**Pneumatic two-arm gripper for car body panels**

**Who needs it**
- Body shops whose robots carry panels on handling frames. They need a compact gripper that closes on a panel edge, then swings both arms clear.
- 800 a year.

**What it must do**
- 40 mm bore size, on 5 to 6 bar shop air.
- Two arms, each swinging 90° in about 1 s.
- Grip with 600 N at each arm's tooling face.
- Handle a 5 kg panel; each arm lifts its 2.5 kg share through the whole swing.
- Keep its grip if the air fails, yet open by hand without air.
- Report "closed" only when the grip is secure, and "open" once the tooling faces are at least 40 mm clear.

**Size and mass**
- Closed, without cable: at most 200 mm long, 85 mm wide and 80 mm high.
- Open: at most 240 mm across the arms.
- Tooling faces centred at least 25 mm ahead of the fixed front.
- At most 2.0 kg.

**What it fits**
- Frame saddle, above or below: 42 mm wide, 2.5 mm deep, four M6 screws at 35 × 25 mm entering up to 9.5 mm.
- Customer's contour pieces: four M6 screws at 24 × 15 mm, two 6 mm dowels 40 mm apart.
- G1/8 hoses from either side.
- 24 V, PNP signals, four-pin A-coded M12 plug on a short cable.

**Environment**
- Dust and weld spatter; the robot holds the gripper in any attitude.

**Cost and making**
- Factory cost: €380 or less.
- We are a machine shop building clamping tools in small batches. New tooling may cost €25,000 in total, and one fitter assembles each unit at a bench.

The designer's answer:

**What 600 N asks of a 40 mm piston**

Closing force comes first. If the rod pulls the arms shut, the piston gives π/4 × (40² − 12²) × 0.5 = 572 N at 5 bar, or 286 N per arm. The tooling face must sit 25 mm ahead of the front. With the pivots 37.4 mm behind the front, its centre lies at least 62.4 mm from the pivot. I take 67.5 mm, so each arm needs 600 × 67.5 = 40.5 N·m.

A plain lever can't do this. At 286 N it needs a crank of 40,500 / 286 = 142 mm, in a gripper 80 mm high. With a 12 mm crank it gives 51 N at the face. It also lets go when the air does.

A toggle suits the job better. The force is only needed in the last fraction of a degree, and a toggle that passes dead centre locks itself. A crosshead on the rod carries one pin on the centre line. Links run from it up and down to a crank on each arm shaft. Closed, the links stand in line and the arm load squeezes them.

The cranks must point backward. If they pointed forward, breaking the toggle would draw their pins inward and swing the arms toward each other. With backward cranks the rod pulls to close, so I lose the rod's area on the gripping stroke and accept 572 N instead of 628 N.

**Crank, link and lock**

The shafts lie 24 mm either side of the rod axis, which leaves 11 mm to the top of a 70 mm head. The crank radius is 12 mm, so each link pair carries 40,500 / 12 = 3,375 N. A 16 mm crank would cut that to 2,530 N but lengthen the stroke from 33.4 to 39 mm, and the body with it.

The toggle pin stops 0.6 mm past dead centre, where the crosshead lands on a hardened ring. At full grip the links push it onto that ring with 2 × 3,375 × 0.6 / 24 = 169 N, so the load holds the lock shut without air.

Leverage is lowest fully open, where each arm gets 286 × 12 = 3.4 N·m before friction. Its panel share needs 2.5 × 9.81 × 0.0675 = 1.66 N·m, and the arm itself a little more, about 1.7 N·m together.

If only one arm meets resistance, the full 3,375 N pushes the pin sideways. Two hardened rollers on needle cages take it, not the rod. They run in grooves of the aluminium head. At dead centre, where the load comes, hardened steel plates back them. Play matters here because it grows by 67.5 / 12 = 5.6 at the faces. The plates are ground to leave 0.02 mm over the rollers. With 0.01 mm in the cages, that is 0.17 mm at the locked faces.

The links are 3.25 mm 42CrMo4, laser-cut, hardened and ground. Each bears 1,690 / (8 × 3.25) = 65 N/mm² on the toggle pin. Forging would need a die, and a flat link gains nothing from one.

**Shafts and arms**

Crank and shaft are one piece of 16MnCr5, case-hardened. A separate crank would need a joint for 40 N·m inside a 26 mm width. Each shaft runs in two 12 × 16 × 8 mm drawn-cup needle bearings, loaded with (3,375 + 600) / 2 = 2.0 kN on average. There is no room for axial needle bearings, so bronze washers take the end thrust.

Since the crank is wider than its bearings, the shaft can't enter a closed head from the side. The head is therefore split down the middle into two milled 7075 shells, joined by four M4 screws and two dowels. One dowel sits in a slot, so their distance needn't match exactly. A 2.5 mm wall across each shell's front ties its upper and lower bearing seats together, and a steel plate closes the front.

The fork arms clamp on 10 mm squares at both shaft ends, each with a cap and two M5 screws. A 0.3 mm slit between arm and cap leaves the screws' force on the square. The forks are 42CrMo4. A leg sees about 300 × 46.5 / 129 = 108 N/mm² just ahead of the pivot block. Across the screw hole inside the block it is nearer 300 × 55.5 / 98 = 170 N/mm². Aluminium would be lighter but would bend three times as far, and here arm stiffness is part of how the grip force is set.

**Cylinder and air**

The body could be a die casting, but the tooling money has to cover the two small moulds of the sensor case, and a casting would still need boring and tapping. So the cost aim and the tooling limit lead to 6061 flat bar, milled and anodised. The bore is blind, which saves a rear cover and its seal. Four M5 × 75 screws run from the rear face into the head and trap the front cover.

Each flank has two G1/8 ports, with cross passages joining the flanks, so hoses fit either side and plugs close the other. The lower pair opens and the upper pair closes, through a riser and a gallery above the bore. One closing stroke moves 1,144 mm² × 33.4 mm = 38 cm³. In 1 s that is 4.5 m/s through the 3.3 mm riser, so the outside throttles set the speed.

The piston and front cover are turned aluminium, the rod chromed C45. Seals, guide band, rod bush and the polyurethane bumper for the opening stroke are bought.

**Knowing that it is locked**

A sensor on the arm can't tell "nearly closed" from "locked", because the last piston travel hardly moves the arm. So a steel flag on the crosshead runs back along the left flank past two inductive sensors. "Closed" switches 0.4 mm before the stop, when the pin is still 0.2 mm past dead centre. The sensor case slides 0.6 mm each way to set this.

The case is moulded PA6. Its carrier snaps in and holds the sensors, and everything is potted against dust. The board has a fuse and a polarity diode. Three LEDs face rearward. The cable leaves through a moulded sleeve whose flange takes the pull behind the wall.

**Opening without air**

A red plug in the right shell covers an M6 hole, set 2.2 mm ahead of a cone in the toggle pin's end. A cone-point set screw driven in there draws the pin forward to 1.6 mm past dead centre on the opening side. Once it is backed out, the arms move by hand. Grease is topped up through the same hole.

**Assembly**

The fitter builds the linkage on the crosshead, lays it in the left shell and closes the right shell over it. Then come the front plate, front cover and piston. The body slides over piston and flag, and the four long screws are drawn down. The arms go on swung open, where a straight driver reaches their screws. The sensor case comes last, held by one M3 screw, and can be changed alone.

**Check against the brief**

- **600 N per arm:** to be tested. Fork, shaft, links and bearings give about 0.6 mm an arm, so contour pieces must be shimmed on a force gauge. I estimate that locking takes 460 N of the 572 N, with friction at 0.1. Dry pivots would eat that margin.
- **5 kg panel:** met for lifting, 3.4 N·m before friction against 1.7 N·m at the weakest position and in the worst attitude, with the arm level, contour pieces not counted. Holding a panel whose centre lies far from the tooling faces is to be tested.
- **90° in 1 s:** the angle is met; the time is to be tested with throttles. At 6 bar the bumper may let the arms go up to 3° further.
- **Grip without air:** met by geometry, 169 N toward the stop.
- **Hand release:** to be tested. It needs a loose set screw and a key.
- **Signals:** "closed" comes with the pin 0.2 mm past dead centre, once the case is set. That the sensor's drift and hysteresis stay within this 0.2 mm isn't shown, and has to be worked out from its data sheet before the signal can prove the lock. It also comes with no panel between the arms, so that target is missed when the panel is absent. Before release, "closed" must be made to depend also on a sensor that sees the panel, which the model doesn't have yet. Its place and range have to be worked out from the customer's panel edges and contour pieces. So does its wiring: the plug's four pins are taken, so it has to share the one for "closed". "Open" comes at about 73°, not 90°, with the nearest edge of the tooling face about 49 mm clear: met.
- **Size:** met. Closed 180 × 74 × 70 mm, where 200 × 85 × 80 mm is allowed; about 209 mm across the arms as they swing, of 240 mm.
- **Reach ahead of the front:** met, 30 mm against 25 mm.
- **Mass:** met. The rated mass is 1.68 kg; my sum of the pieces is nearer 1.8 kg, under the limit of 2.0 kg, so the first unit gets weighed.
- **Saddle, contour pieces, hoses and plug:** met. The recesses above and below are 42 mm wide and 2.5 mm deep, with M6 at 35 × 25 mm; each arm has M6 at 24 × 15 mm and 6 mm dowel holes 40 mm apart. Both flanks have G1/8 ports, and the M12 plug is four-pin and A-coded. With hoses on the left, though, the cable must be bent aside past their fittings. The M6 mounting threads run out into the long screws' holes, so 9.5 mm is a firm limit.
- **Dust and spatter:** to be tested. The head's flat joints have no gaskets; if dust gets through, they must be given sealant or gaskets.
- **€380 and €25,000 of tooling:** not costed. Bar stock, laser-cut links and only two moulds serve them; the many ground parts work against the first. Piece prices at 800 a year, both moulds and one fitter's assembly time have to be worked out before release.

design.py (build123d, millimetres) builds the pieces and their assembly, and ends with product, the parts list, where each made piece names the folder of its shop programs. Its other words: bodies: what moves as one, the first standing still; joins: how the copies of a body hold; joints: a tree, each at 0 in the pose drawn; flexible: thin and springy; stops: copies that meet at the end of a range; loops: pins that close a linkage; cables: drawn only; order: each copy with the way it comes from, and how far; show: about six seconds of the product at work; stands: false if it is held, hung or bolted down; mounted: what a wall, door or bench holds; part_of: the larger machine; in_place: wound, tied or threaded where it sits; carries: the load of its use; yearly: how many are made in a year; spec: the ratings, loads, sizes and flows of such a product; drives: what moves each axis; tools: tool points with their payload. Part 1 of 2:

FILE: design.py
"""The rod runs along y toward the jaws and the arm shafts along x. Drawing the rod in closes
the arms and takes the toggle just past dead centre; pushing it out opens them."""

import math

from build123d import *


# ---- Section shared by body and head
WIDTH, HEIGHT = 50, 70
AXIS_Z = HEIGHT / 2
LEAD = 0.3  # lead-in at hole mouths and on pilots

# ---- Cylinder body; its origin is the middle of the rear face
BODY_L = 78
BORE, BORE_FLOOR, BORE_LEAD = 40, 15, 1  # blind bore with a 30 degree lead-in
COVER_BORE = 41  # wider from the scallop on, so that the piston seal goes in without touching its edges
RECESS_Y, RECESS_L, RECESS_DEEP = 46, 42, 2.5  # mounting recess
MOUNT_GRID = (35, 25)
TIE_GRID = (38, 40)
TIE_HOLE, TIE_SINK, TIE_SINK_DEEP, TIE_SCREW_L = 5.5, 10, 11, 75  # the screws' length
PORT_Y, PORT_Z = 9, 8
G18, G18_PITCH = 9.728, 0.907  # ISO 228 G1/8
CROSS_D = 5  # each pair of ports is one passage from flank to flank
RISER_Y, RISER_D = 10, 3.3  # plugged on top
GALLERY_Z, GALLERY_D = 26.5, 6.8  # takes air from the riser to the front chamber
FEED_D = 4  # takes air from the lower ports to the rear chamber
SCALLOP_D, SCALLOP_W, SCALLOP_Y, SCALLOP_Z = 20, 3, 59, 15  # opens the gallery into the bore
SLOT_Y, SLOT_DEEP, SLOT_W, SLOT_R = 31.5, 3, 10.1, 1.6  # the cassette's trough slides in it
GUIDE_Y, GUIDE_W, GUIDE_LOW, GUIDE_HIGH, GUIDE_R = 30, 1.1, -13.3, 3, 7  # T-slot on its floor, in which the flag runs
CLOCK_PIN = (19, -29)  # x, z of the dowel between body and head

# Holes as (diameter, depth) steps from the mouth, a thread at its major diameter
MOUNT_HOLE = ((6, 12.5), (5, 14))  # runs out into the tie screw's hole: full thread for screws that enter up to 9.5
PORT_HOLE = ((G18, 8), (8.8, 10.5))
RISER_SEAT = (4, 4.5)
GALLERY_THREAD = (8, 10.5)
CLOCK_HOLE = (4, 5.5)
CASSETTE_HOLE = ((3, 5.3), (2.5, 6.1))
TIE_THREAD = ((5, 9.5), (4.2, 11.5))
SHELL_THREAD = ((4, 11), (3.3, 13))
PLATE_THREAD = ((4, 8), (3.3, 10))
DOWEL_HOLE = (3, 6.5)

# ---- Toggle
SHAFT_Y, SHAFT_Z = 100, 24
CRANK_R = 12
OVER_CENTRE = 0.6
OPENING = 90
LINK_L = math.hypot(SHAFT_Z, OVER_CENTRE)
PIN_Y = SHAFT_Y - CRANK_R - OVER_CENTRE
STROKE = round(SHAFT_Y + math.sqrt(LINK_L**2 - (SHAFT_Z - CRANK_R) ** 2) - PIN_Y, 1)
TOGGLE_PIN, TOGGLE_PIN_L = 8, 42
CRANK_PIN, CRANK_PIN_L = 6, 26
RUN, TIGHT = 0.03, 0.02  # running play and press, on diameter
LINK_T, LINK_EYE_BIG, LINK_EYE_SMALL, LINK_PLAY = 3.25, 6.5, 5, 0.05
CROSSHEAD_W, CROSSHEAD_H, CROSSHEAD_BACK, CROSSHEAD_NOSE, CROSSHEAD_BEVEL = 12.4, 16, 14, 7.5, 3
NOSE_GROOVE_W, NOSE_GROOVE_DEEP = 7.2, 0.6
INNER_LINK_X = CROSSHEAD_W / 2 + LINK_PLAY
OUTER_LINK_X = INNER_LINK_X + LINK_T + LINK_PLAY
CAGE_D, CAGE_W = 11, 8
# Play across the rod shows 5.6 times larger at the pads; these two leave the locked jaws 0.17
SUPPORT_GAP, ROLLER_PLAY, CAGE_PLAY = 14, 0.02, 0.01
ROLLER_D, ROLLER_BORE, ROLLER_W = SUPPORT_GAP - ROLLER_PLAY, CAGE_D + CAGE_PLAY, 8.1
ROLLER_X = OUTER_LINK_X + LINK_T + 0.1
RELEASE_THREAD, RELEASE_CONE, RELEASE_TRAVEL = 6, 6.5, 2.2  # release without air: a hole in the right shell, ahead of a cone in the toggle pin
RELEASE_Y = PIN_Y + RELEASE_TRAVEL

# ---- Crank shaft; its origin is the middle of its axis
JOURNAL, JOURNAL_GROUND = 12, 11.995  # 12 h6, the inner race of an HK1208
CRANK_W, CRANK_HUB_R, CRANK_TIP_R, FORK_SLOT = 25.9, 8, 5.5, LINK_T + 0.3
LINKS_X = (INNER_LINK_X + LINK_T / 2, -OUTER_LINK_X - LINK_T / 2)
REBATE_X, REBATE_FLAT, REBATE_LEAN = LINKS_X[1] + FORK_SLOT / 2, 6.15, 18  # for the outer link; its wall leans as the link does
UNDERCUT_D, UNDERCUT_FLAT, UNDERCUT_RAMP, UNDERCUT_R = 11.7, 0.7, 0.35, 0.6  # run-out for the grinding wheel, all under the thrust washer
SQUARE, SQUARE_FROM = 10, 26.7  # the squares stand on a corner
SQUARE_OVER_CORNERS, SEAL_LEAD = 11.3, 15  # the squares pass a fitted shaft seal untouched, and a cone of this angle, its edge polished round, opens it
SEAL_LEAD_FROM = SQUARE_FROM - (JOURNAL_GROUND - SQUARE_OVER_CORNERS) / 2 / math.tan(math.radians(SEAL_LEAD))

# ---- Head shells; their origin is on the rod axis, midway between the shafts
HEAD_L = 56
HEAD_REAR = BODY_L - SHAFT_Y
HEAD_FRONT = HEAD_REAR + HEAD_L
SEAM = 0.3
ROOM_X, CHANNEL_Z, ROOM_TIP_R, ROOM_HUB_R = 13.5, 14, 6.5, 9.2  # room for the linkage
ROOM_FRONT = HEAD_FRONT - 2.5  # a wall across the whole front ties each shell's upper and lower half together
POCKET_Y, POCKET_Z, POCKET_R = (19, ROOM_FRONT), 24.5, 5  # lightening ahead of the cranks
TRACK_W, TRACK_X, TRACK_R = 14.1, 21.2, 5  # roller groove, 14.06 once anodised
FLAG_WAY_W, FLAG_WAY_X, FLAG_WAY_FRONT, FLAG_WAY_R = 7, 23.3, ROOM_FRONT - 0.3, 3.3  # in the left shell only
WASHER_BORE, WASHER_D, WASHER_T, WASHER_X = 13, 18, 1, 13  # an axial needle bearing has no room, so a plain washer
NEEDLE_D, NEEDLE_W, NEEDLE_SEAT, NEEDLE_CIRCLE = 16, 8, 15.975, 12.025  # HK1208 in an R6 seat, as light alloy asks; F8 under its needles
SHAFT_SEAL_D, SHAFT_SEAL_W, SHAFT_HOLE = 14.5, 2, 12.5
SUPPORT_Y, SUPPORT_L, SUPPORT_T, SUPPORT_R = -11, 16, 6, 2.8  # hardened plates at dead centre
SUPPORT_W = TRACK_X - ROOM_X
SUPPORT_RAMP = (2, 0.15)  # length and rise of the lead-in from the wider groove
SUPPORT_SCREW = (3, 3.3)  # ahead of the plate's middle, and behind its ground face
SUPPORT_SCREWS = [(SUPPORT_Y + SUPPORT_SCREW[0], s * (SUPPORT_GAP / 2 + SUPPORT_SCREW[1])) for s in (1, -1)]
M3_CLEAR, M3_SINK, M4_CLEAR, M4_SINK = 3.4, 6.8, 4.5, 9
SHELL_SCREWS = [(y, s * z) for y, z in ((14.5, 20), (28.5, 29.5)) for s in (1, -1)]
SHELL_SINK, SHELL_SINK_DEEP = 8, 4.5
SHELL_DOWELS = [(-18.5, s * 31.5) for s in (1, -1)]
DOWEL_SLOT_L, DOWEL_SLOT_W = 3.6, DOWEL_HOLE[0] + RUN  # the right shell takes the lower dowel in a slot that points at the upper one
PLATE_T, PLATE_R, PLATE_GRID = 3.42, 1, (36, 38)  # front plate of 10 gauge sheet

# ---- Fork arm and cap; their origin is the middle of the shaft
FORK_IN, FORK_OUT, BLOCK_OUT = 54, 68, 74
BLOCK_L, BLOCK_H = 36, 11
ARM_L, BRIDGE_FROM, PAD_FROM, BRIDGE_TOP, BRIDGE_T, FORK_R = 80, 54, 56, 10, 7, 3.5
PAD_Y, PAD_GRID, PAD_DOWELS = 67.5, (24, 15), 40
CAP_SCREWS_X, CAP_SCREWS_Y = (FORK_IN + BLOCK_OUT) / 2, 24
CAP_W, CAP_EAR, CAP_HUMP, HUMP_L = (BLOCK_OUT - FORK_IN) / 2, 6.5, 10, 12.3
SPLIT = 0.15  # arm and cap each stop this short of the shaft's centre, so that the slit stays open and the screws' whole force squeezes the square
VEE_ROOT_R, HUMP_ROOT_R = 1.6, 1.6

# ---- Piston, rod and front cover
ROD_D, ROD_THREAD, ROD_PITCH, ROD_RELIEF_D, ROD_RELIEF_W = 12, 8, 1, 6.6, 1.5
ROD_NOSE_L, ROD_TAIL_L = 9.5, 10.8
PISTON_Y, PISTON_L, PISTON_D = 16, 11, 39.7
SPANNER_HOLE, SPANNER_PITCH = (4, 4), 24  # for a pin spanner
PISTON_SEAL_GROOVE = (34, 1.5, 3.5)  # diameter, from, width
GUIDE_BAND_GROOVE = (37, 6.3, 3.2)
GLAND_D, GLAND_L = 9, 2.2  # the centre O-ring lies in the relief of the rod's thread
STOP_Y = PIN_Y - CROSSHEAD_BACK
ROD_L = STOP_Y - PISTON_Y - PISTON_L
STOP_RING_D, STOP_RING_T, STOP_RING_PRESS, ROD_HOLE = 22, 2, 0.05, 12.5
BUMPER_D, BUMPER_BORE, BUMPER_T, BUMPER_SUNK = 24, 14, 1.8, 1.2
COVER_Y = PISTON_Y + PISTON_L + STROKE + BUMPER_T - BUMPER_SUNK
COVER_L = BODY_L - COVER_Y  # to the flange
FLANGE_D, FLANGE_T = 44, 1.5
COVER_NOSE_D, COVER_NOSE_L = 38, 2
COVER_RING_GROOVE = (37.8, 6, 2.65)
ROD_SEAL_GROOVE = (18, 2.4, 3.2)
BUSH_BORE, BUSH_D, BUSH_L = 12.05, 14, 4
STOP_SEAT = STOP_Y - STOP_RING_T - COVER_Y

# ---- Sensor cassette; X runs along the rod, Y up and Z from its outer face toward the body
CASE_Y, CASE_L, CASE_H, CASE_T, CASE_WALL, CASE_R, DRAFT = 55, 50, 30, 10, 1.5, 0.8, 1
CASE_SCREW, CASE_FILLET = (0, 10.5), 0.4
SPACER_BORE, SPACER_D, SPACER_L, SPACER_PRESS = 4.2, 5, 5, 0.1  # takes the force of the M3 screw, which has room in it to set the switching point
CASE_SLIDE = (SPACER_BORE - 3) / 2  # each way along the rod
WELL_W, WELL_WALL = 6.4, 1.2  # sinks the screw's head; the washer lies on the spacer and laps over the well's floor
BOSS_W = WELL_W + 2 * (WELL_WALL + CASE_SLIDE)
SLEEVE_AT, SLEEVE_NECK = (10.8, 5.3), 5.7  # the sleeve drops into a slot that the carrier shuts
LED_Y, LED_Z, LED_HOLE = (4, -1.5, -7), 4, 3.2
HOOK_AT = ((17.5, 1), (-12, -1))  # X and side of the two latch windows
WINDOW_W, WINDOW_H, WINDOW_IN, HOOK_T, HOOK_BARB = 5, 2.5, 11.5, 0.8, 0.65
HOOK_ROOT_W, HOOK_TAPER = 4.8, 4  # the hooks' flanks lean, since the mould's halves shut on each other along them
CARRIER_T, CARRIER_PLAY = 1.5, 0.25
CARRIER_Z = CASE_T - CARRIER_T
GATE_POCKET_W, GATE_POCKET_DEEP, GATE_POCKET_H = 5, 0.5, 1.8  # inside the housing's front wall, room for the vestige of the carrier's gate
HATCH_AT, HATCH = (12, 6.6), (12, 9)  # opening in the carrier for plugging and pouring
TROUGH_X, TROUGH_Y, TROUGH_L, TROUGH_W, TROUGH_WALL = -0.25, -6.5, 43.2, 8.2, 0.8
TROUGH_FLOOR, TROUGH_TO = 11.1, 11.7  # the guided flag passes 0.8 to 1 from the sensors, which are sure to 1.6 on steel and blind to aluminium beyond 1
SENSOR_L, SENSOR_W, SENSOR_T, SENSOR_EYE = 16, 8, 4.7, 4  # the sensing spot lies SENSOR_EYE from the outer end
SENSOR_X = [TROUGH_X + s * (TROUGH_L - SENSOR_L) / 2 for s in (-1, 1)]  # closed and open
BOARD_T, BOARD_X, BOARD_H, BOARD_SLIDE = 1, (-20.7, 19), 23, 2.7  # it slides back as the LEDs enter their holes
BOARD_Z = LED_Z - 0.25 - BOARD_T
BOARD_TOP = BOARD_Z + BOARD_T
BOARD_POSTS, BOARD_PAD, POST_D, PEG_D = ((-10.8, 9.2), (17, 0.2)), (0, -8), 3, 2
BOARD_PARTS = (((-14.3, -1), (3.6, 14.5, 0.9)), ((12, -5), (9, 10, 1.5)))  # middle and size of the room that its small parts take
# Side-entry headers as (length, width, height, pitch)
CABLE_SOCKET_AT, CABLE_SOCKET = (1, -3.2), (7.6, 12, 2, 2)  # Molex Pico-Lock 2.0, for AWG 26 to 20
SENSOR_SOCKET_AT, SENSOR_SOCKET = (15, 6.3), (4.3, 8, 2.9, 1)  # JST SH, for AWG 32 to 28
PLUG_OUT = 1.5  # how far a plug stands out of its header
CORE_D, WIRE_D = 1.3, 0.8  # over the insulation: the pigtail's 0.34 mm2 (AWG 22) and the sensors' 0.08 mm2 (AWG 28)

# ---- Sensor flag of 20 gauge sheet
FLAG_T, FLAG_BEND_R, FLAG_X, FLAG_HOLE = 0.91, 1, 22.1, 3.8
FLAG_ROOT_W, FLAG_ROOT_OVER, FLAG_SHANK_W, PADDLE_L, PADDLE_DROP, FLAG_LEAD = 7, 4, 5, 4, 12.8, 0.8
SWITCH_REACH = 1  # a sensor switches when the paddle's edge is this far short of its spot
SWITCH_CLOSED = 0.4  # piston travel from the stop at which "closed" comes: less than OVER_CENTRE, so only once the toggle is locked
CLOSED_SPOT_Y = CASE_Y + TROUGH_X - TROUGH_L / 2 + SENSOR_EYE
FLAG_Y = PIN_Y + CROSSHEAD_NOSE
FLAG_L = FLAG_Y - (CLOSED_SPOT_Y + SWITCH_REACH - SWITCH_CLOSED)

# ---- Pigtail
CABLE_D, SLEEVE_L, SLEEVE_COLLAR, SLEEVE_SAG = 4.7, 12, 1.2, (-2, -0.8)
SLEEVE_X, SLEEVE_IN = 0.1 - CASE_L / 2, 2.8  # where its collar bears, and how far it and the jacket reach in from there
PLUG_AT, PLUG_PITCH, PLUG_YAW = (-40, -66, 23.4), 17, 6
PLUG_GRIP_L, PLUG_RING_L, PLUG_THREAD_L, PLUG_CAP_L = 33, 8, 10, 14


# ---------------------------------------------------------------- Shared features


def grid(across, along, centre=(0, 0)):
    """The four corners of a rectangle of holes."""
    return [(centre[0] + i * across / 2, centre[1] + j * along / 2) for i, j in ((-1, -1), (1, -1), (1, 1), (-1, 1))]


def turned(*outline):
    """A solid of revolution about z through (radius, z) corners."""
    with BuildPart() as part:
        with BuildSketch(Plane.XZ):
            Polygon(*outline, align=None)
        revolve(axis=Axis.Z)
    return part.part


def hole(*steps, lead=LEAD, point=0):
    """The room of a stepped hole with a chamfered mouth at z = 0, reaching down -z; point: the depth of a drill's cone."""
    mouth = steps[0][0] / 2
    outline, top = [(0, 0), (mouth + lead, 0)], lead
    for d, depth in steps:
        outline += [(d / 2, -top), (d / 2, -depth)]
        top = depth
    outline = list(dict.fromkeys(outline))
    return turned(*outline, (0, -top - point))


def bore(tool, outward, *mouths):
    """Cuts the room of a hole at each mouth, in a face that looks the outward way."""
    with Locations(*[Plane(origin=mouth, z_dir=outward).location for mouth in mouths]):
        add(tool, mode=Mode.SUBTRACT)


def lever_outline(centre_a, radius_a, centre_b, radius_b):
    """Two round ends joined by their tangents."""
    a, b = Vector(centre_a), Vector(centre_b)
    along = (b - a).normalized()
    lean = math.degrees(math.acos((radius_a - radius_b) / (b - a).length))
    left, right = along.rotate(Axis.Z, lean), along.rotate(Axis.Z, -lean)
    with BuildSketch() as outline:
        with BuildLine():
            ThreePointArc(a + left * radius_a, a - along * radius_a, a + right * radius_a)
            Line(a + right * radius_a, b + right * radius_b)
            ThreePointArc(b + right * radius_b, b + along * radius_b, b + left * radius_b)
            Line(b + left * radius_b, a + left * radius_a)
        make_face()
    return outline.sketch


def vee_seat():
    """Section of the seat for a shaft's square, with a round root."""
    corner = SQUARE / math.sqrt(2)
    with BuildSketch() as seat:
        Polygon((corner, 0), (0, corner), (-corner, 0), (0, -corner), align=None)
        fillet(seat.vertices().filter_by_position(Axis.X, -1, 1), VEE_ROOT_R)
    return seat.sketch


def ring(inside, outside, length, lead=0):
    """A plain ring standing on z = 0, its outer edges chamfered by lead."""
    with BuildPart() as part:
        with BuildSketch():
            Circle(outside / 2)
            Circle(inside / 2, mode=Mode.SUBTRACT)
        extrude(amount=length)
        if lead:
            chamfer(part.edges().filter_by(GeomType.CIRCLE).group_by(SortBy.RADIUS)[-1], lead)
    return part.part


def groove(sizes, other_d):
    """The room of a turned groove (diameter, from, width), open toward other_d."""
    d, start, width = sizes
    return turned((d / 2, start), (other_d / 2, start), (other_d / 2, start + width), (d / 2, start + width))


# ---------------------------------------------------------------- Cylinder


def make_cylinder_body():
    with BuildPart() as body:
        with BuildSketch(Plane.XZ):
            Rectangle(WIDTH, HEIGHT)
        extrude(amount=-BODY_L)
        # Mounting recesses with four M6 threads each
        for side in (1, -1):
            with Locations((0, RECESS_Y, side * HEIGHT / 2)):
                Box(WIDTH, RECESS_L, 2 * RECESS_DEEP, mode=Mode.SUBTRACT)
            floor = side * (HEIGHT / 2 - RECESS_DEEP)
            bore(hole(*MOUNT_HOLE), (0, 0, side), *[(x, y, floor) for x, y in grid(*MOUNT_GRID, (0, RECESS_Y))])
        # Bore and tie screws
        slope, seat, step, depth = math.tan(math.radians(30)), COVER_BORE / 2, BODY_L - SCALLOP_Y, BODY_L - BORE_FLOOR
        bore(turned((0, 0), (seat + BORE_LEAD * slope, 0), (seat, -BORE_LEAD), (seat, -step), (BORE / 2, -step - (seat - BORE / 2) / slope),
                    (BORE / 2, -depth), (0, -depth)), (0, 1, 0), (0, BODY_L, 0))
        bore(hole((TIE_SINK, TIE_SINK_DEEP), (TIE_HOLE, BODY_L), lead=0), (0, -1, 0), *[(x, 0, z) for x, z in grid(*TIE_GRID)])
        bore(hole(CLOCK_HOLE), (0, 1, 0), (CLOCK_PIN[0], BODY_L, CLOCK_PIN[1]))
        # G1/8 ports on both flanks: the upper pair closes, the lower pair opens
        for side in (1, -1):
            bore(hole(*PORT_HOLE, (CROSS_D, WIDTH / 2)), (side, 0, 0), *[(side * WIDTH / 2, PORT_Y, z) for z in (PORT_Z, -PORT_Z)])
        bore(hole((FEED_D, BORE_FLOOR - PORT_Y), lead=0), (0, 1, 0), (0, BORE_FLOOR, -PORT_Z))
        bore(hole(RISER_SEAT, (RISER_D, HEIGHT / 2 - PORT_Z)), (0, 0, 1), (0, RISER_Y, HEIGHT / 2))
        bore(hole(GALLERY_THREAD, (GALLERY_D, BODY_L - RISER_Y), point=1.3), (0, 1, 0), (0, BODY_L, GALLERY_Z))
        bore(hole((SCALLOP_D, SCALLOP_W), lead=0), (0, 1, 0), (0, SCALLOP_Y + SCALLOP_W, SCALLOP_Z))
        # Slot for the cassette's trough, the flag's guide under its two lips, and the cassette's thread
        with BuildSketch(Plane.YZ.offset(-WIDTH / 2)):
            with Locations((SLOT_Y, TROUGH_Y)):
                RectangleRounded(BODY_L, SLOT_W, SLOT_R, align=(Align.MIN, Align.CENTER))
        extrude(amount=SLOT_DEEP, mode=Mode.SUBTRACT)
        with BuildSketch(Plane.YZ.offset(SLOT_DEEP - WIDTH / 2)):
            with Locations((GUIDE_Y, GUIDE_LOW)):
                RectangleRounded(BODY_L, GUIDE_HIGH - GUIDE_LOW, GUIDE_R, align=Align.MIN)
        extrude(amount=-GUIDE_W, mode=Mode.SUBTRACT)
        bore(hole(*CASSETTE_HOLE), (-1, 0, 0), (-WIDTH / 2, CASE_Y + CASE_SCREW[0], CASE_SCREW[1]))
    return body.part


def make_front_cover():
    """Plugs the bore; its flange centres the head on the body and is trapped between them."""
    plug, flange, top = (COVER_BORE - 0.05) / 2, (FLANGE_D - 0.1) / 2, COVER_L + FLANGE_T
    with BuildPart() as cover:
        with BuildSketch(Plane.XZ):
            Polygon((0, 0), (COVER_NOSE_D / 2, 0), (COVER_NOSE_D / 2, COVER_NOSE_L), (plug - 0.5, COVER_NOSE_L),
                    (plug, COVER_NOSE_L + 1), (plug, COVER_L), (flange, COVER_L), (flange, top - LEAD),
                    (flange - LEAD, top), (0, top), align=None)
        revolve(axis=Axis.Z)
        add(groove(COVER_RING_GROOVE, FLANGE_D), mode=Mode.SUBTRACT)
        bore(hole((STOP_RING_D, top - STOP_SEAT)), (0, 0, 1), (0, 0, top))
        bore(hole((BUSH_D, BUSH_L), (ROD_HOLE, STOP_SEAT)), (0, 0, 1), (0, 0, STOP_SEAT))
        bore(hole((BUMPER_D, BUMPER_SUNK)), (0, 0, -1), (0, 0, 0))
        add(groove(ROD_SEAL_GROOVE, ROD_D), mode=Mode.SUBTRACT)
    return cover.part


def make_stop_ring():
    """The crosshead lands on it past dead centre; its ground thickness sets the closed position."""
    with BuildPart() as stop:
        add(ring(ROD_HOLE, STOP_RING_D + STOP_RING_PRESS, STOP_RING_T))
        chamfer(stop.faces().sort_by(Axis.Z)[0].outer_wire().edges(), LEAD)
    return stop.part


def make_piston():
    with BuildPart() as piston:
        with BuildSketch():
            Circle(PISTON_D / 2)
        extrude(amount=PISTON_L)
        chamfer(piston.edges().filter_by(GeomType.CIRCLE), 0.5)
        bore(hole((GLAND_D, GLAND_L), (ROD_THREAD, PISTON_L)), (0, 0, 1), (0, 0, PISTON_L))
        bore(hole(SPANNER_HOLE, lead=0, point=1.2), (0, 0, -1), *[(s * SPANNER_PITCH / 2, 0, 0) for s in (1, -1)])
        add(groove(PISTON_SEAL_GROOVE, BORE), mode=Mode.SUBTRACT)
        add(groove(GUIDE_BAND_GROOVE, BORE), mode=Mode.SUBTRACT)
    return piston.part


def make_piston_rod():
    """z = 0 is the piston's shoulder; M8 x 1 at both ends. Turning the piston against the held crosshead tightens both, to 4 N m."""
    rod, thread, relief = (ROD_D - RUN) / 2, ROD_THREAD / 2, ROD_RELIEF_D / 2
    tail, nose, end = -ROD_TAIL_L, ROD_L + ROD_NOSE_L, 0.7
    with BuildPart() as part:
        with BuildSketch(Plane.XZ):
            Polygon((0, tail), (thread - end, tail), (thread, tail + end), (thread, -GLAND_L), (relief, -GLAND_L), (relief, 0),
                    (rod - 0.5, 0), (rod, 1.5), (rod, ROD_L - LEAD), (rod - LEAD, ROD_L), (relief, ROD_L),
                    (relief, ROD_L + ROD_RELIEF_W), (thread, ROD_L + ROD_RELIEF_W), (thread, nose - end),
                    (thread - end, nose), (0, nose), align=None)
        revolve(axis=Axis.Z)
    return part.part


# ---------------------------------------------------------------- Toggle


def crosshead_outline():
    front, half, bevel = CROSSHEAD_NOSE + NOSE_GROOVE_DEEP, CROSSHEAD_H / 2, CROSSHEAD_BEVEL
    return [(-CROSSHEAD_BACK, -half), (front - bevel, -half), (front, bevel - half), (front, half - bevel),
            (front - bevel, half), (-CROSSHEAD_BACK, half)]


def make_crosshead():
    """Its origin is the middle of the toggle pin."""
    with BuildPart() as crosshead:
        with BuildSketch(Plane.YZ):
            Polygon(*crosshead_outline(), align=None)
        extrude(amount=CROSSHEAD_W / 2, both=True)
        for side in (1, -1):
            bore(hole((TOGGLE_PIN - TIGHT, CROSSHEAD_W / 2)), (side, 0, 0), (side * CROSSHEAD_W / 2, 0, 0))
        bore(hole((ROD_THREAD, CROSSHEAD_BACK - 1.5)), (0, -1, 0), (0, -CROSSHEAD_BACK, 0))
        # The groove across the nose keeps the flag from turning
        with Locations((0, CROSSHEAD_NOSE + NOSE_GROOVE_DEEP, 0)):
            Box(CROSSHEAD_W, 2 * NOSE_GROOVE_DEEP, NOSE_GROOVE_W, mode=Mode.SUBTRACT)
        bore(hole((3, CROSSHEAD_NOSE)), (0, 1, 0), (0, CROSSHEAD_NOSE, 0))
    return crosshead.part


def make_toggle_pin():
    """Race of the needle cages and pivot of the links; the cone in its right end takes the release screw."""
    with BuildPart() as pin:
        Cylinder(TOGGLE_PIN / 2, TOGGLE_PIN_L, align=(Align.CENTER, Align.CENTER, Align.MIN))
        chamfer(pin.edges().filter_by(GeomType.CIRCLE), LEAD)
        bore(turned((0, 0), (RELEASE_CONE / 2, 0), (0, -RELEASE_CONE / 2)), (0, 0, 1), (0, 0, TOGGLE_PIN_L))
    return pin.part


def make_link():
    """It turns on the toggle pin, at the origin. The crank pin, along x, is pressed into a pair of links and turns in the crank's long bore."""
    with BuildPart() as link:
        with BuildSketch():
            add(lever_outline((0, 0), LINK_EYE_BIG, (LINK_L, 0), LINK_EYE_SMALL))
            Circle((TOGGLE_PIN + RUN) / 2, mode=Mode.SUBTRACT)
            with Locations((LINK_L, 0)):
                Circle((CRANK_PIN - TIGHT) / 2, mode=Mode.SUBTRACT)
        extrude(amount=LINK_T)
    return link.part


def make_roller():
    return ring(ROLLER_BORE, ROLLER_D, ROLLER_W, LEAD)


def make_crank_shaft():
    """Shaft and forked crank in one; the crank points to -y. Turned over, it serves the other arm."""
    journal, cheek, neck, corner = JOURNAL_GROUND / 2, CRANK_W / 2, UNDERCUT_D / 2, SQUARE_OVER_CORNERS / 2
    with BuildPart() as shaft:
        with BuildSketch(Plane.YZ):
            add(lever_outline((0, 0), CRANK_HUB_R, (-CRANK_R, 0), CRANK_TIP_R))
        extrude(amount=cheek, both=True)
        # The slot takes the inner link
        with BuildSketch():
            with Locations((LINKS_X[0], JOURNAL / 2 + CRANK_R)):
                Rectangle(FORK_SLOT, 2 * CRANK_R)
        revolve(axis=Axis.X, mode=Mode.SUBTRACT)
        bore(hole((CRANK_PIN + RUN, CRANK_W)), (1, 0, 0), (cheek, -CRANK_R, 0))
        for side in (1, -1):
            with Locations(Plane(origin=(0, 0, 0), z_dir=(side, 0, 0))):
                add(turned((0, cheek), (neck, cheek), (neck, cheek + UNDERCUT_FLAT), (journal, cheek + UNDERCUT_FLAT + UNDERCUT_RAMP),
                           (journal, SEAL_LEAD_FROM), (corner, SQUARE_FROM), (corner, BLOCK_OUT / 2 - 0.5), (corner - 0.5, BLOCK_OUT / 2), (0, BLOCK_OUT / 2)))
            fillet(shaft.edges().filter_by(GeomType.CIRCLE).sort_by_distance((side * cheek, 0, 0))[0], UNDERCUT_R)
            with BuildSketch(Plane.YZ.offset(side * SQUARE_FROM)):
                Circle(JOURNAL)
                Rectangle(SQUARE, SQUARE, rotation=45, mode=Mode.SUBTRACT)
            extrude(amount=side * BLOCK_OUT / 2, mode=Mode.SUBTRACT)
        # The rebate takes the outer link, and leaves most of the hub's face for the thrust washer
        with BuildSketch(Plane.YZ.offset(REBATE_X)):
            with PolarLocations(REBATE_FLAT, 1, start_angle=180 + REBATE_LEAN):
                Rectangle(2 * CRANK_R, 2 * CRANK_R, align=(Align.MIN, Align.CENTER))
        extrude(amount=-cheek, mode=Mode.SUBTRACT)
    return shaft.part


# ---------------------------------------------------------------- Head


def support_outline():
    end, (ramp, rise) = SUPPORT_L / 2 - 0.1, SUPPORT_RAMP
    with BuildSketch() as outline:
        Polygon((-end, 0), (end - ramp, 0), (end, rise), (end, SUPPORT_T), (-end, SUPPORT_T), align=None)
        fillet(outline.vertices().group_by(Axis.Y)[-1], SUPPORT_R + 0.2)
    return outline.sketch


def make_support_plate():
    """Its face y = 0 is ground to suit the measured pocket, so that a pair leaves ROLLER_PLAY; the M3 thread runs along z."""
    with BuildPart() as plate:
        with BuildSketch():
            add(support_outline())
        extrude(amount=SUPPORT_W)
        bore(hole((3, SUPPORT_W)), (0, 0, 1), (*SUPPORT_SCREW, SUPPORT_W))
    return plate.part


def linkage_room():
    """Section (y, z) of the room in a shell: a channel for the crosshead and a bay for each crank."""
    with BuildSketch() as room:
        with Locations((HEAD_REAR, 0)):
            Rectangle(ROOM_FRONT - HEAD_REAR, 2 * CHANNEL_Z, align=(Align.MIN, Align.CENTER))
        with Locations((-CRANK_R - ROOM_TIP_R, 0)):
            Rectangle(CRANK_R + ROOM_TIP_R + ROOM_HUB_R, 2 * SHAFT_Z, align=(Align.MIN, Align.CENTER))
        for z in (SHAFT_Z, -SHAFT_Z):
            add(lever_outline((0, z), ROOM_HUB_R, (-CRANK_R, z), ROOM_TIP_R))
        with Locations((sum(POCKET_Y) / 2, 0)):
            RectangleRounded(POCKET_Y[1] - POCKET_Y[0], 2 * POCKET_Z, POCKET_R)
    return room.sketch


def blind_way(width, front, radius):
    """Section (y, z) of a groove that comes in from behind the shell and ends with round corners."""
    with BuildSketch() as way:
        with Locations((front, 0)):
            Rectangle(HEAD_L + 10, width, align=(Align.MAX, Align.CENTER))
        fillet(way.vertices().group_by(Axis.X)[-1], radius)
    return way.sketch


def head_shell(side):
    """The half of the head on that side of the seam: 1 right, -1 left."""
    outward, inward, flank = (side, 0, 0), (-side, 0, 0), side * WIDTH / 2
    with BuildPart() as shell:
        with BuildSketch(Plane.YZ):
            with Locations((HEAD_REAR, 0)):
                Rectangle(HEAD_L, HEIGHT, align=(Align.MIN, Align.CENTER))
        extrude(amount=flank)
        chamfer(shell.edges().filter_by(Axis.Y).filter_by_position(Axis.X, -1, 1), SEAM)
        with BuildSketch(Plane.YZ):
            add(linkage_room())
        extrude(amount=side * ROOM_X, mode=Mode.SUBTRACT)
        # Roller groove, with the pockets of the support plates
        with BuildSketch(Plane.YZ):
            add(blind_way(TRACK_W, ROOM_FRONT, TRACK_R))
            with Locations((SUPPORT_Y, 0)):
                RectangleRounded(SUPPORT_L, SUPPORT_GAP + 2 * SUPPORT_T, SUPPORT_R)
        extrude(amount=side * TRACK_X, mode=Mode.SUBTRACT)
        bore(hole((M3_CLEAR, WIDTH / 2 - TRACK_X), lead=(M3_SINK - M3_CLEAR) / 2), outward, *[(flank, y, z) for y, z in SUPPORT_SCREWS])
        # Seats of thrust washer, needle bearing and seal, from the inside out
        seat = WASHER_X + WASHER_T
        bore(hole((WASHER_D + 0.2, seat - ROOM_X), lead=0), inward, *[(side * ROOM_X, 0, z) for z in (SHAFT_Z, -SHAFT_Z)])
        bore(hole((NEEDLE_SEAT, NEEDLE_W), (SHAFT_SEAL_D, NEEDLE_W + SHAFT_SEAL_W), (SHAFT_HOLE, WIDTH / 2 - seat)),
             inward, *[(side * seat, 0, z) for z in (SHAFT_Z, -SHAFT_Z)])
        # Rear face: pilot for the cover's flange and threads for the tie screws; front face: threads for the plate
        bore(hole((FLANGE_D, FLANGE_T)), (0, -1, 0), (0, HEAD_REAR, 0))
        bore(hole(*TIE_THREAD), (0, -1, 0), *[(x, HEAD_REAR, z) for x, z in grid(*TIE_GRID) if x * side > 0])
        bore(hole(*PLATE_THREAD), (0, 1, 0), *[(x, HEAD_FRONT, z) for x, z in grid(*PLATE_GRID) if x * side > 0])
    return shell.part


def make_left_shell():
    with BuildPart() as shell:
        add(head_shell(-1))
        with BuildSketch(Plane.YZ):
            add(blind_way(FLAG_WAY_W, FLAG_WAY_FRONT, FLAG_WAY_R))
        extrude(amount=-FLAG_WAY_X, mode=Mode.SUBTRACT)
        bore(hole(*SHELL_THREAD), (1, 0, 0), *[(0, y, z) for y, z in SHELL_SCREWS])
        bore(hole(DOWEL_HOLE), (1, 0, 0), *[(0, y, z) for y, z in SHELL_DOWELS])
    return shell.part


def dowel_slot():
    """Section (y, z) of the slot for the lower dowel."""
    with BuildSketch() as slot:
        with Locations(SHELL_DOWELS[1]):
            SlotOverall(DOWEL_SLOT_L, DOWEL_SLOT_W, rotation=90)
    return slot.sketch


def make_right_shell():
    with BuildPart() as shell:
        add(head_shell(1))
        # The upper dowel places the shell and the lower one only keeps it from turning, so their distance needn't match
        bore(hole(DOWEL_HOLE), (-1, 0, 0), (0, *SHELL_DOWELS[0]))
        with BuildSketch(Plane.YZ):
            add(dowel_slot())
        extrude(amount=DOWEL_HOLE[1], mode=Mode.SUBTRACT)
        chamfer(shell.edges(Select.LAST).group_by(Axis.X)[0], LEAD)
        bore(hole((SHELL_SINK, SHELL_SINK_DEEP), (M4_CLEAR, WIDTH / 2)), (1, 0, 0), *[(WIDTH / 2, y, z) for y, z in SHELL_SCREWS])
        bore(hole(CLOCK_HOLE), (0, -1, 0), (CLOCK_PIN[0], HEAD_REAR, CLOCK_PIN[1]))
        bore(hole((RELEASE_THREAD, WIDTH / 2 - TRACK_X)), (1, 0, 0), (WIDTH / 2, RELEASE_Y - SHAFT_Y, 0))
    return shell.part


def make_front_plate():
    """Closes the head and ties the shells together at the front."""
    with BuildPart() as plate:
        with BuildSketch():
            RectangleRounded(WIDTH, HEIGHT, PLATE_R)
        extrude(amount=PLATE_T)
        with Locations(*[(x, y, PLATE_T) for x, y in grid(*PLATE_GRID)]):
            CounterSinkHole(M4_CLEAR / 2, M4_SINK / 2, counter_sink_angle=90)
    return plate.part


# ---------------------------------------------------------------- Arms


def arm_outline():
    """Plan of the fork, anticlockwise; its four inside corners get FORK_R."""
    inside, leg, block, end = FORK_IN / 2, FORK_OUT / 2, BLOCK_OUT / 2, BLOCK_L / 2
    right = [(inside, BRIDGE_FROM), (inside, -end), (block, -end), (block, end), (leg, end + block - leg), (leg, ARM_L)]
    return right + [(-x, y) for x, y in reversed(right)]


def arm_plan():
    with BuildSketch() as plan:
        Polygon(*arm_outline(), align=None)
        fillet(plan.vertices().filter_by_position(Axis.Y, BLOCK_L / 2 + 1, BRIDGE_FROM + 1), FORK_R)
    return plan.sketch


def make_fork_arm():
    with BuildPart() as arm:
        with BuildSketch():
            add(arm_plan())
        extrude(amount=BLOCK_H)
        # The legs taper from the pivot blocks to the bridge
        end, under = BLOCK_L / 2, BRIDGE_TOP - BRIDGE_T
        with BuildSketch(Plane.YZ):
            Polygon((-end, SPLIT), (end, SPLIT), (BRIDGE_FROM - FORK_R, under), (ARM_L, under), (ARM_L, BRIDGE_TOP),
                    (PAD_FROM, BRIDGE_TOP), (end, BLOCK_H), (-end, BLOCK_H), align=None)
        extrude(amount=BLOCK_OUT, both=True, mode=Mode.INTERSECT)
        with BuildSketch(Plane.YZ):
            add(vee_seat())
        extrude(amount=BLOCK_OUT, both=True, mode=Mode.SUBTRACT)
        bore(hole((5, BLOCK_H), lead=0), (0, 0, 1), *[(x, y, BLOCK_H) for x, y in grid(CAP_SCREWS_X, CAP_SCREWS_Y)])
        # Face for the contour piece: four M6 threads and two 6 H7 dowel holes
        bore(hole((6, BRIDGE_T), lead=0), (0, 0, 1), *[(x, y, BRIDGE_TOP) for x, y in grid(*PAD_GRID, (0, PAD_Y))])
        for way, z in ((1, BRIDGE_TOP), (-1, under)):
            bore(hole((6, BRIDGE_T / 2)), (0, 0, way), *[(s * PAD_DOWELS / 2, PAD_Y, z) for s in (1, -1)])
    return arm.part


def make_arm_cap():
    """Clamps the arm on the shaft's square. Its two screws are drawn down in turn to 4 N m, with the slit even on both sides."""
    end, hump = BLOCK_L / 2, HUMP_L / 2
    with BuildPart() as cap:
        with BuildSketch(Plane.YZ) as section:
            Polygon((-end, -SPLIT), (-end, -CAP_EAR), (-hump, -CAP_EAR), (-hump, -CAP_HUMP), (hump, -CAP_HUMP),
                    (hump, -CAP_EAR), (end, -CAP_EAR), (end, -SPLIT), align=None)
            fillet(section.vertices().sort_by_distance((0, -CAP_EAR, 0))[:2], HUMP_ROOT_R)
            add(vee_seat(), mode=Mode.SUBTRACT)
        extrude(amount=CAP_W / 2, both=True)
        bore(hole((5.5, CAP_EAR)), (0, 0, 1), *[(0, s * CAP_SCREWS_Y / 2, -SPLIT) for s in (1, -1)])
    return cap.part


# ---------------------------------------------------------------- Sensing


def make_sensor_flag():
    """Its origin is the middle of the crosshead's nose. Shank and paddle run in the body's guide, which takes up the bend's error with 1 or 2 N."""
    t, r = FLAG_T, FLAG_BEND_R
    with BuildPart() as flag:
        with BuildSketch() as plan:
            Polygon((FLAG_ROOT_OVER, 0), (FLAG_ROOT_OVER, t), (-FLAG_X - t, t), (-FLAG_X - t, -FLAG_L), (-FLAG_X, -FLAG_L), (-FLAG_X, 0), align=None)
            fillet(plan.vertices().sort_by_distance((-FLAG_X, 0, 0))[0], r)
            fillet(plan.vertices().sort_by_distance((-FLAG_X - 2 * t, 2 * t, 0))[0], r + t)
        extrude(amount=FLAG_SHANK_W / 2, both=True)
        with Locations((0, t / 2, 0)):
            Box(2 * FLAG_ROOT_OVER, t, FLAG_ROOT_W)
        with Locations((-FLAG_X - t / 2, PADDLE_L / 2 - FLAG_L, -PADDLE_DROP / 2)):
            Box(t, PADDLE_L, PADDLE_DROP)
        chamfer(flag.edges().filter_by(Axis.X).group_by(Axis.Y)[0], FLAG_LEAD)
        bore(hole((FLAG_HOLE, t), lead=0), (0, 1, 0), (0, t, 0))
    return flag.part


def case_outside():
    with BuildPart() as outside:
        with BuildSketch(Plane.XY.offset(CASE_T)):
            RectangleRounded(CASE_L, CASE_H, CASE_R)
        extrude(amount=-CASE_T, taper=DRAFT)
    return outside.part


def sleeve_neck(top):
    """Section (Y, Z) of the sleeve's neck and of its slot, about the cable's axis; it widens up to top with the mould's draft."""
    r, flare = SLEEVE_NECK / 2, top * math.tan(math.radians(DRAFT))
    with BuildSketch() as neck:
        Circle(r)
        Polygon((r, 0), (r + flare, top), (-r - flare, top), (-r, 0), align=None)
    return neck.sketch


def case_room():
    """The inside of the housing with the sleeve's slot, the spacer's seat and the gate's pocket, less the board's pads and the screw's boss."""
    with BuildPart() as room:
        with BuildSketch(Plane.XY.offset(CASE_T)):
            RectangleRounded(CASE_L - 2 * CASE_WALL, CASE_H - 2 * CASE_WALL, CASE_R)
        extrude(amount=CASE_WALL - CASE_T, taper=DRAFT)
        fillet(room.faces().sort_by(Axis.Z)[0].edges(), CASE_FILLET)
        # The boss is wide round the well, and narrow round the spacer
        for width, radius, top in ((BOSS_W, WELL_W / 2 + WELL_WALL, CASE_T - SPACER_L + WELL_WALL), (SPACER_D + 2 * WELL_WALL + 0.2, SPACER_D / 2 + WELL_WALL, CARRIER_Z)):
            with BuildSketch(Plane.XY.offset(CASE_WALL)):
                with Locations((CASE_SCREW[0], CASE_SCREW[1] - radius)):
                    RectangleRounded(width, CASE_H, radius, align=(Align.CENTER, Align.MIN))
            extrude(amount=top - CASE_WALL, taper=DRAFT, mode=Mode.SUBTRACT)
        with BuildSketch(Plane.XY.offset(CASE_WALL)):
            with Locations(*BOARD_POSTS, BOARD_PAD):
                Circle(POST_D / 2)
        extrude(amount=BOARD_Z - CASE_WALL, taper=DRAFT, mode=Mode.SUBTRACT)
        with BuildSketch(Plane.XY.offset(CASE_T)):
            with Locations(CASE_SCREW):
                Circle((SPACER_D - SPACER_PRESS) / 2)
        extrude(amount=-SPACER_L)
        with BuildSketch(Plane.YZ.offset(-CASE_L / 2)):
            with Locations(SLEEVE_AT):
                add(sleeve_neck(CASE_T - SLEEVE_AT[1]))
        extrude(amount=SLEEVE_IN + 0.3)
        with BuildSketch(Plane.XY.offset(CASE_T)):
            with Locations((CASE_L / 2 - CASE_WALL - GATE_POCKET_DEEP, 0)):
                RectangleRounded(4 * GATE_POCKET_DEEP, GATE_POCKET_W, CASE_FILLET)
        extrude(amount=-GATE_POCKET_H, taper=DRAFT)
        add(case_outside(), mode=Mode.INTERSECT)
    return room.part


def screw_well():
    with BuildPart() as well:
        with BuildSketch():
            with Locations(CASE_SCREW):
                SlotCenterToCenter(2 * CASE_SLIDE, WELL_W)
        extrude(amount=CASE_T - SPACER_L, taper=DRAFT)
    return well.part


def case_windows():
    """The two latch windows and the screw's well, all open to the outer face."""
    with BuildPart() as windows:
        for x, side in HOOK_AT:
            with Locations((x, side * (WINDOW_IN + 2), 0)):
                Box(WINDOW_W, 4, WINDOW_H, align=(Align.CENTER, Align.CENTER, Align.MIN))
        add(screw_well())
    return windows.part


def case_eyes():
    """The holes of the LEDs in the rear wall."""
    with BuildPart() as eyes:
        with BuildSketch(Plane.YZ.offset(-CASE_L / 2)):
            with Locations(*[(y, LED_Z) for y in LED_Y]):
                Circle(LED_HOLE / 2)
        extrude(amount=CASE_WALL + 0.5)
    return eyes.part


def make_cassette_housing():
    with BuildPart() as housing:
        add(case_outside())
        add(case_room(), mode=Mode.SUBTRACT)
        add(case_windows(), mode=Mode.SUBTRACT)
        add(case_eyes(), mode=Mode.SUBTRACT)
    return housing.part


def hook_outline(side):
    """Section (Y, Z) of a latch hook; its barb lies under the housing's wall."""
    face, under, catch = CASE_H / 2 - CASE_WALL - CARRIER_PLAY, CARRIER_Z, WINDOW_H - 0.05
    corners = [(face, under), (face - HOOK_T, under), (face - HOOK_T + 0.1, 0.8), (face - 0.2, 0.8), (face + HOOK_BARB, catch - 0.3),
               (face + HOOK_BARB, catch), (face + 0.06, catch)]
    return [(side * y, z) for y, z in corners]


def hook_blade(x, outline):
    """A section (Y, Z) between the tapering flanks of the hook at x."""
    with BuildPart() as blade:
        with BuildSketch(Plane.YZ.offset(x)):
            Polygon(*outline, align=None)
        extrude(amount=HOOK_ROOT_W, both=True)
        with BuildSketch(Plane.XZ):
            with Locations((x, CARRIER_Z)):
                Trapezoid(HOOK_ROOT_W, CARRIER_Z, 90 - HOOK_TAPER, rotation=180, align=(Align.CENTER, Align.MIN))
        extrude(amount=CASE_H, both=True, mode=Mode.INTERSECT)
    return blade.part


def make_sensor_carrier():
    """Closes the housing and the sleeve's slot, pins the board and holds both sensors in a trough that enters the body's slot."""
    with BuildPart() as carrier:
        with BuildSketch(Plane.XY.offset(CARRIER_Z)):
            RectangleRounded(CASE_L - 2 * (CASE_WALL + CARRIER_PLAY), CASE_H - 2 * (CASE_WALL + CARRIER_PLAY), 0.6)
            with Locations((-CASE_L / 2, SLEEVE_AT[0] - 0.15)):
                Rectangle(2 * CASE_WALL, SLEEVE_NECK - 2 * CARRIER_PLAY, align=(Align.MIN, Align.CENTER))
            with Locations(CASE_SCREW):
                Circle(WELL_W / 2, mode=Mode.SUBTRACT)
                Rectangle(WELL_W, WELL_W, align=(Align.CENTER, Align.MIN), mode=Mode.SUBTRACT)
            with Locations(HATCH_AT):
                RectangleRounded(*HATCH, 1, mode=Mode.SUBTRACT)
        extrude(amount=CARRIER_T)
        with BuildSketch(Plane.XY.offset(CASE_T)):
            with Locations((TROUGH_X, TROUGH_Y)):
                RectangleRounded(TROUGH_L + 2 * TROUGH_WALL, TROUGH_W + 2 * TROUGH_WALL, TROUGH_WALL + 0.3)
        extrude(amount=TROUGH_TO - CASE_T)
        with BuildSketch(Plane.XY.offset(CARRIER_Z)):
            with Locations((TROUGH_X, TROUGH_Y)):
                Rectangle(TROUGH_L, TROUGH_W)
        extrude(amount=TROUGH_FLOOR - CARRIER_Z, mode=Mode.SUBTRACT)
        fillet(carrier.edges(Select.LAST).group_by(Axis.Z)[-1], CASE_FILLET)
        with BuildSketch(Plane.XY.offset(CARRIER_Z)):
            with Locations(*BOARD_POSTS):
                Circle(POST_D / 2 + 0.1)
        extrude(amount=BOARD_TOP - CARRIER_Z, taper=DRAFT)
        with Locations(*[(x, y, BOARD_Z + 0.1) for x, y in BOARD_POSTS]):
            add(turned((0, 0), (PEG_D / 2 - LEAD, 0), (PEG_D / 2, LEAD), (PEG_D / 2, BOARD_T), (0, BOARD_T)))
        for x, side in HOOK_AT:
            add(hook_blade(x, hook_outline(side)[::side]))
    return carrier.part


def board_outline():
    """Corners of the board, with a notch that lets it slide past the boss as the LEDs enter their holes."""
    (rear, front), half, notch = BOARD_X, BOARD_H / 2, CASE_SCREW[1] - WELL_W / 2 - WELL_WALL - 0.5
    boss_rear, boss_front = CASE_SCREW[0] - BOSS_W / 2 - BOARD_SLIDE - 0.3, CASE_SCREW[0] + BOSS_W / 2 + 0.5
    return [(rear, -half), (front, -half), (front, half), (boss_front, half), (boss_front, notch), (boss_rear, notch), (boss_rear, half), (rear, half)]


def board_plan():
    with BuildSketch() as plan:
        Polygon(*board_outline(), align=None)
        fillet(plan.vertices(), 1)
    return plan.sketch


def make_sensor_board():
    with BuildPart() as board:
        with BuildSketch():
            add(board_plan())
            with Locations(*BOARD_POSTS):
                Circle(PEG_D / 2 + 0.1, mode=Mode.SUBTRACT)
        extrude(amount=BOARD_T)
    return board.part


def make_potting():
    """Fills the closed cassette up to the carrier, with its latch windows and the gaps round the LEDs; a silicone nest shuts these while it is poured."""
    with BuildPart() as resin:
        add(case_outside())
        split(bisect_by=Plane.XY.offset(CARRIER_Z), keep=Keep.BOTTOM)
        for part in (make_cassette_housing(), screw_well(), make_sensor_carrier()):
            add(part, mode=Mode.SUBTRACT)
        for part, places in ((make_sensor_board(), [BOARD_PLACE]), (make_sensor(), SENSOR_PLACES), (make_led(), LED_PLACES), (make_cable_sleeve(), [SLEEVE_PLACE]),
                             (make_spacer(), [SPACER_PLACE])):
            with Locations(*places):
                add(part, mode=Mode.SUBTRACT)
        for (x, y), (length, width, height, _) in ((CABLE_SOCKET_AT, CABLE_SOCKET), (SENSOR_SOCKET_AT, SENSOR_SOCKET)):
            with Locations((x - PLUG_OUT / 2, y, BOARD_TOP)):
                Box(length + PLUG_OUT, width, height, align=(Align.CENTER, Align.CENTER, Align.MIN), mode=Mode.SUBTRACT)
        for middle, size in BOARD_PARTS:
            with Locations((*middle, BOARD_TOP)):
                Box(*size, align=(Align.CENTER, Align.CENTER, Align.MIN), mode=Mode.SUBTRACT)
    return resin.solids().sort_by(SortBy.VOLUME)[-1]


# ---------------------------------------------------------------- Bought parts


def hexagon_socket(across_flats, top, depth):
    """The room of a hexagon socket, down from z = top."""
    with BuildPart() as socket:
        with BuildSketch(Plane.XY.offset(top)):
            RegularPolygon(across_flats / 2, 6, major_radius=False)
        extrude(amount=-depth)
    return socket.part


def screw(d, length, head, across_flats, socket_depth):
    """A screw whose head is the (radius, z) outline given; the shank points to -z."""
    tip = 0.12 * d
    with BuildPart() as part:
        add(turned((0, -length), (d / 2 - tip, -length), (d / 2, tip - length), *head, (0, head[-1][1])))
        add(hexagon_socket(across_flats, head[-1][1], socket_depth), mode=Mode.SUBTRACT)
    return part.part


def cap_screw(d, length):
    """ISO 4762."""
    head, key = {3: (5.5, 2.5), 4: (7, 3), 5: (8.5, 4)}[d]
    return screw(d, length, [(d / 2, 0), (head / 2, 0), (head / 2, 0.9 * d), (head / 2 - 0.1 * d, d)], key, 0.55 * d)


def countersunk_screw(d, length):
    """ISO 10642."""
    return screw(d, length, [(d / 2, -0.62 * d), (1.12 * d, 0)], {3: 2, 4: 2.5}[d], 0.44 * d)


def make_flag_screw():
    """ISO 7380 M3 x 4."""
    return screw(3, 4, [(1.5, 0), (2.85, 0), (2.85, 0.25), (2.6, 0.66), (2, 1.25), (1.3, 1.65)], 2, 1)

def dowel(d, length):
    with BuildPart() as pin:
        Cylinder(d / 2, length, align=(Align.CENTER, Align.CENTER, Align.MIN))
        chamfer(pin.edges().filter_by(GeomType.CIRCLE), 0.1 * d)
    return pin.part


def make_gallery_plug():
    """ISO 4026 M8 x 8."""
    return screw(8, 8, [(4, 0)], 4, 3.1)


def o_ring(inside, cord):
    with BuildPart() as part:
        Torus((inside + cord) / 2, cord / 2)
    return part.part


def profile_seal(inside, outside, width):
    """A compact pneumatic seal before it is squeezed; its middle plane is z = 0."""
    with BuildPart() as seal:
        with BuildSketch(Plane.XZ):
            with Locations(((inside + outside) / 4, 0)):
                RectangleRounded((outside - inside) / 2, width, 0.45 * width)
        revolve(axis=Axis.Z)
    return seal.part


def make_guide_band():
    with BuildPart() as band:
        add(ring(GUIDE_BAND_GROOVE[0], BORE - 0.05, 3))
        with Locations((-BORE / 2, 0, 0)):
            Box(6, 1, 8, mode=Mode.SUBTRACT)
    return band.part


def expander(d, length):
    """A sealing plug for drillings, as set: it slips in, and its ball then swages the sleeve against the wall."""
    with BuildPart() as plug:
        add(turned((0, 0), (d / 2 - LEAD, 0), (d / 2, LEAD), (d / 2, length), (0.36 * d, length), (0.36 * d, 0.6 * length), (0, 0.6 * length)))
        with Locations((0, 0, 0.6 * length)):
            Sphere(0.3 * d)
    return plug.part


def make_blanking_plug():
    """G1/8 with a hexagon socket; its seal is bonded under the head."""
    return screw(G18, 6.5, [(G18 / 2, 0), (7, 0), (7, 3.2), (6.7, 3.5)], 5, 4)


def make_transit_plug():
    """G1/8; it is unscrewed when the hose is fitted."""
    return screw(G18, 6, [(G18 / 2, 0), (7.5, 0), (7.5, 1.4), (7.1, 1.8)], 5, 5)


def make_release_plug():
    """M6 dust plug, screwed in finger-tight; it holds no other piece, and ends short of the roller."""
    return screw(RELEASE_THREAD, 3.3, [(RELEASE_THREAD / 2, 0), (4.5, 0), (4.5, 0.9), (4.2, 1.2)], 3, 2.5)


def make_spacer():
    return ring(SPACER_BORE, SPACER_D, SPACER_L, 0.1)


def make_sensor():
    with BuildPart() as sensor:
        Box(SENSOR_L, SENSOR_W, SENSOR_T, align=(Align.CENTER, Align.CENTER, Align.MAX))
        chamfer(sensor.faces().sort_by(Axis.Z)[-1].edges(), LEAD)
    return sensor.part


def make_led():
    """3 mm lamp, flange on z = 0."""
    with BuildPart() as led:
        with BuildSketch(Plane.XZ):
            with BuildLine():
                Polyline((0, 5.16), (0, 0), (1.9, 0), (1.9, 1), (1.5, 1), (1.5, 3.66))
                RadiusArc((1.5, 3.66), (0, 5.16), -1.5)
            make_face()
        revolve(axis=Axis.Z)
        Box(3, 0.5, 4, align=(Align.CENTER, Align.CENTER, Align.MAX))
    return led.part


def socket(length, width, height, pitch):
    """Side-entry header on z = 0; its mouth looks to -x."""
    with BuildPart() as header:
        Box(length, width, height, align=(Align.CENTER, Align.CENTER, Align.MIN))
        with Locations((-length / 2, 0, height / 2)):
            Box(0.7 * length, width - pitch, 0.7 * height, align=(Align.MIN, Align.CENTER, Align.CENTER), mode=Mode.SUBTRACT)
    return header.part


def lead_plug(length, width, height, pitch):
    """Crimp housing."""
    with BuildPart() as plug:
        with Locations((-length / 2, 0, height / 2)):
            Box(0.7 * length, width - pitch + 2 * TIGHT, 0.7 * height, align=(Align.MIN, Align.CENTER, Align.CENTER))
            Box(PLUG_OUT, width, 0.9 * height, align=(Align.MAX, Align.CENTER, Align.CENTER))
    return plug.part


def make_cable_sleeve():
    """Its collar bears on the housing at z = 0,
    its neck fills the slot, and its flange takes the cable's pull behind the wall."""
    top, inner = CARRIER_Z - SLEEVE_AT[1], -CASE_WALL - 0.1
    with BuildPart() as sleeve:
        Cylinder(3.4, SLEEVE_COLLAR, align=(Align.CENTER, Align.CENTER, Align.MIN))
        with BuildSketch():
            add(sleeve_neck(top), rotation=-90)
        extrude(amount=-SLEEVE_IN)
        with Locations((top, 1.6, inner)):
            Box(2 * top + 0.1, SLEEVE_NECK, SLEEVE_IN + inner, align=Align.MAX)
        Cylinder(CABLE_D / 2 + 0.1, 2 * SLEEVE_IN, mode=Mode.SUBTRACT)
        # Its tail gives way to the hanging cable
        for root, tip, mode in ((3.15, 2.9, Mode.ADD), (CABLE_D / 2 + 0.1, CABLE_D / 2 + 0.1, Mode.SUBTRACT)):
            with BuildSketch(Plane.XY.offset(SLEEVE_COLLAR)):
                Circle(root)
            with BuildSketch(Plane(origin=(*SLEEVE_SAG, SLEEVE_L))):
                Circle(tip)
            loft(mode=mode)
    return sleeve.part


def make_plug_body():
    """Moulded grip and insert of the M12 plug (IEC 61076-2-101, A-coded); the cable enters at z = 0."""
    tip = PLUG_GRIP_L + PLUG_RING_L + PLUG_THREAD_L
    with BuildPart() as plug:
        add(turned((0, 3), (CABLE_D / 2, 3), (CABLE_D / 2, 0), (3.6, 0), (4.4, 0.8), (4.6, 15), (6.6, 19.5), (6.6, PLUG_GRIP_L - 4),
                   (6.2, PLUG_GRIP_L), (4.8, PLUG_GRIP_L), (4.8, tip - 1), (5.3, tip - 1), (5.3, tip), (4.15, tip), (4.15, tip - 8), (0, tip - 8)))
        # Slots that let the neck bend, and a hollow for the fingers on each side
        for z in (5.5, 10):
            with PolarLocations(4.6, 4, start_angle=20):
                with Locations((0, 0, z)):
                    Box(2.4, 4.6, 1.3, mode=Mode.SUBTRACT)
        for side in (1, -1):
            with BuildSketch(Plane.YZ.rotated((0, 0, 120)).offset(side * 5.9)):
                with Locations((0, 25.5)):
                    RectangleRounded(6.5, 10, 2.5)
            extrude(amount=side * 2, mode=Mode.SUBTRACT)
        with Locations((0, 0, tip - 8)):
            with PolarLocations(2.5, 4, start_angle=45):
                Cylinder(0.5, 6.5, align=(Align.CENTER, Align.CENTER, Align.MIN))
            with Locations((0, 4, 0)):
                Cylinder(0.7, 8, align=(Align.CENTER, Align.CENTER, Align.MIN))
    return plug.part


def make_plug_ring():
    """Knurled coupling screw, M12 x 1."""
    with BuildPart() as part:
        add(turned((4.8, 0), (6.8, 0), (7.2, 0.4), (7.2, PLUG_RING_L - 0.4), (6.8, PLUG_RING_L), (6, PLUG_RING_L),
                   (6, PLUG_RING_L + PLUG_THREAD_L - 1), (4.8, PLUG_RING_L + PLUG_THREAD_L - 1)))
        for row in range(4):
            with Locations((0, 0, 1.6 + 1.6 * row)):
                with PolarLocations(7.2, 18, start_angle=10 * row):
                    Box(0.6, 0.9, 0.9, rotation=(45, 0, 0), mode=Mode.SUBTRACT)
    return part.part


def make_plug_cap():
    grip = 6 - 2 * TIGHT
    return turned((grip, 0), (7, 0), (7, PLUG_CAP_L - 1.5), (7.4, PLUG_CAP_L - 1.5), (7.4, PLUG_CAP_L), (0, PLUG_CAP_L),
                  (0, PLUG_CAP_L - 1), (grip, PLUG_CAP_L - 1))


# ---------------------------------------------------------------- Places

X, Y, Z = Vector(1, 0, 0), Vector(0, 1, 0), Vector(0, 0, 1)


def at(x, y, z, way=Z, across=None):
    """A place measured from the middle of the rear face; the piece's z points the given way."""
    across = across or (X if abs(way.X) < 0.5 else Y)
    return Plane(origin=(x, y, AXIS_Z + z), x_dir=across, z_dir=way).location


def arm_place(side):
    """The upper arm (1), or the lower one (-1), which is the same turned over."""
    return Location((0, SHAFT_Y, AXIS_Z + side * SHAFT_Z), (0, 90 - side * 90, 0))


def link_place(side, x):
    return at(x - LINK_T / 2, PIN_Y, 0, X, Vector(0, OVER_CENTRE, side * SHAFT_Z))
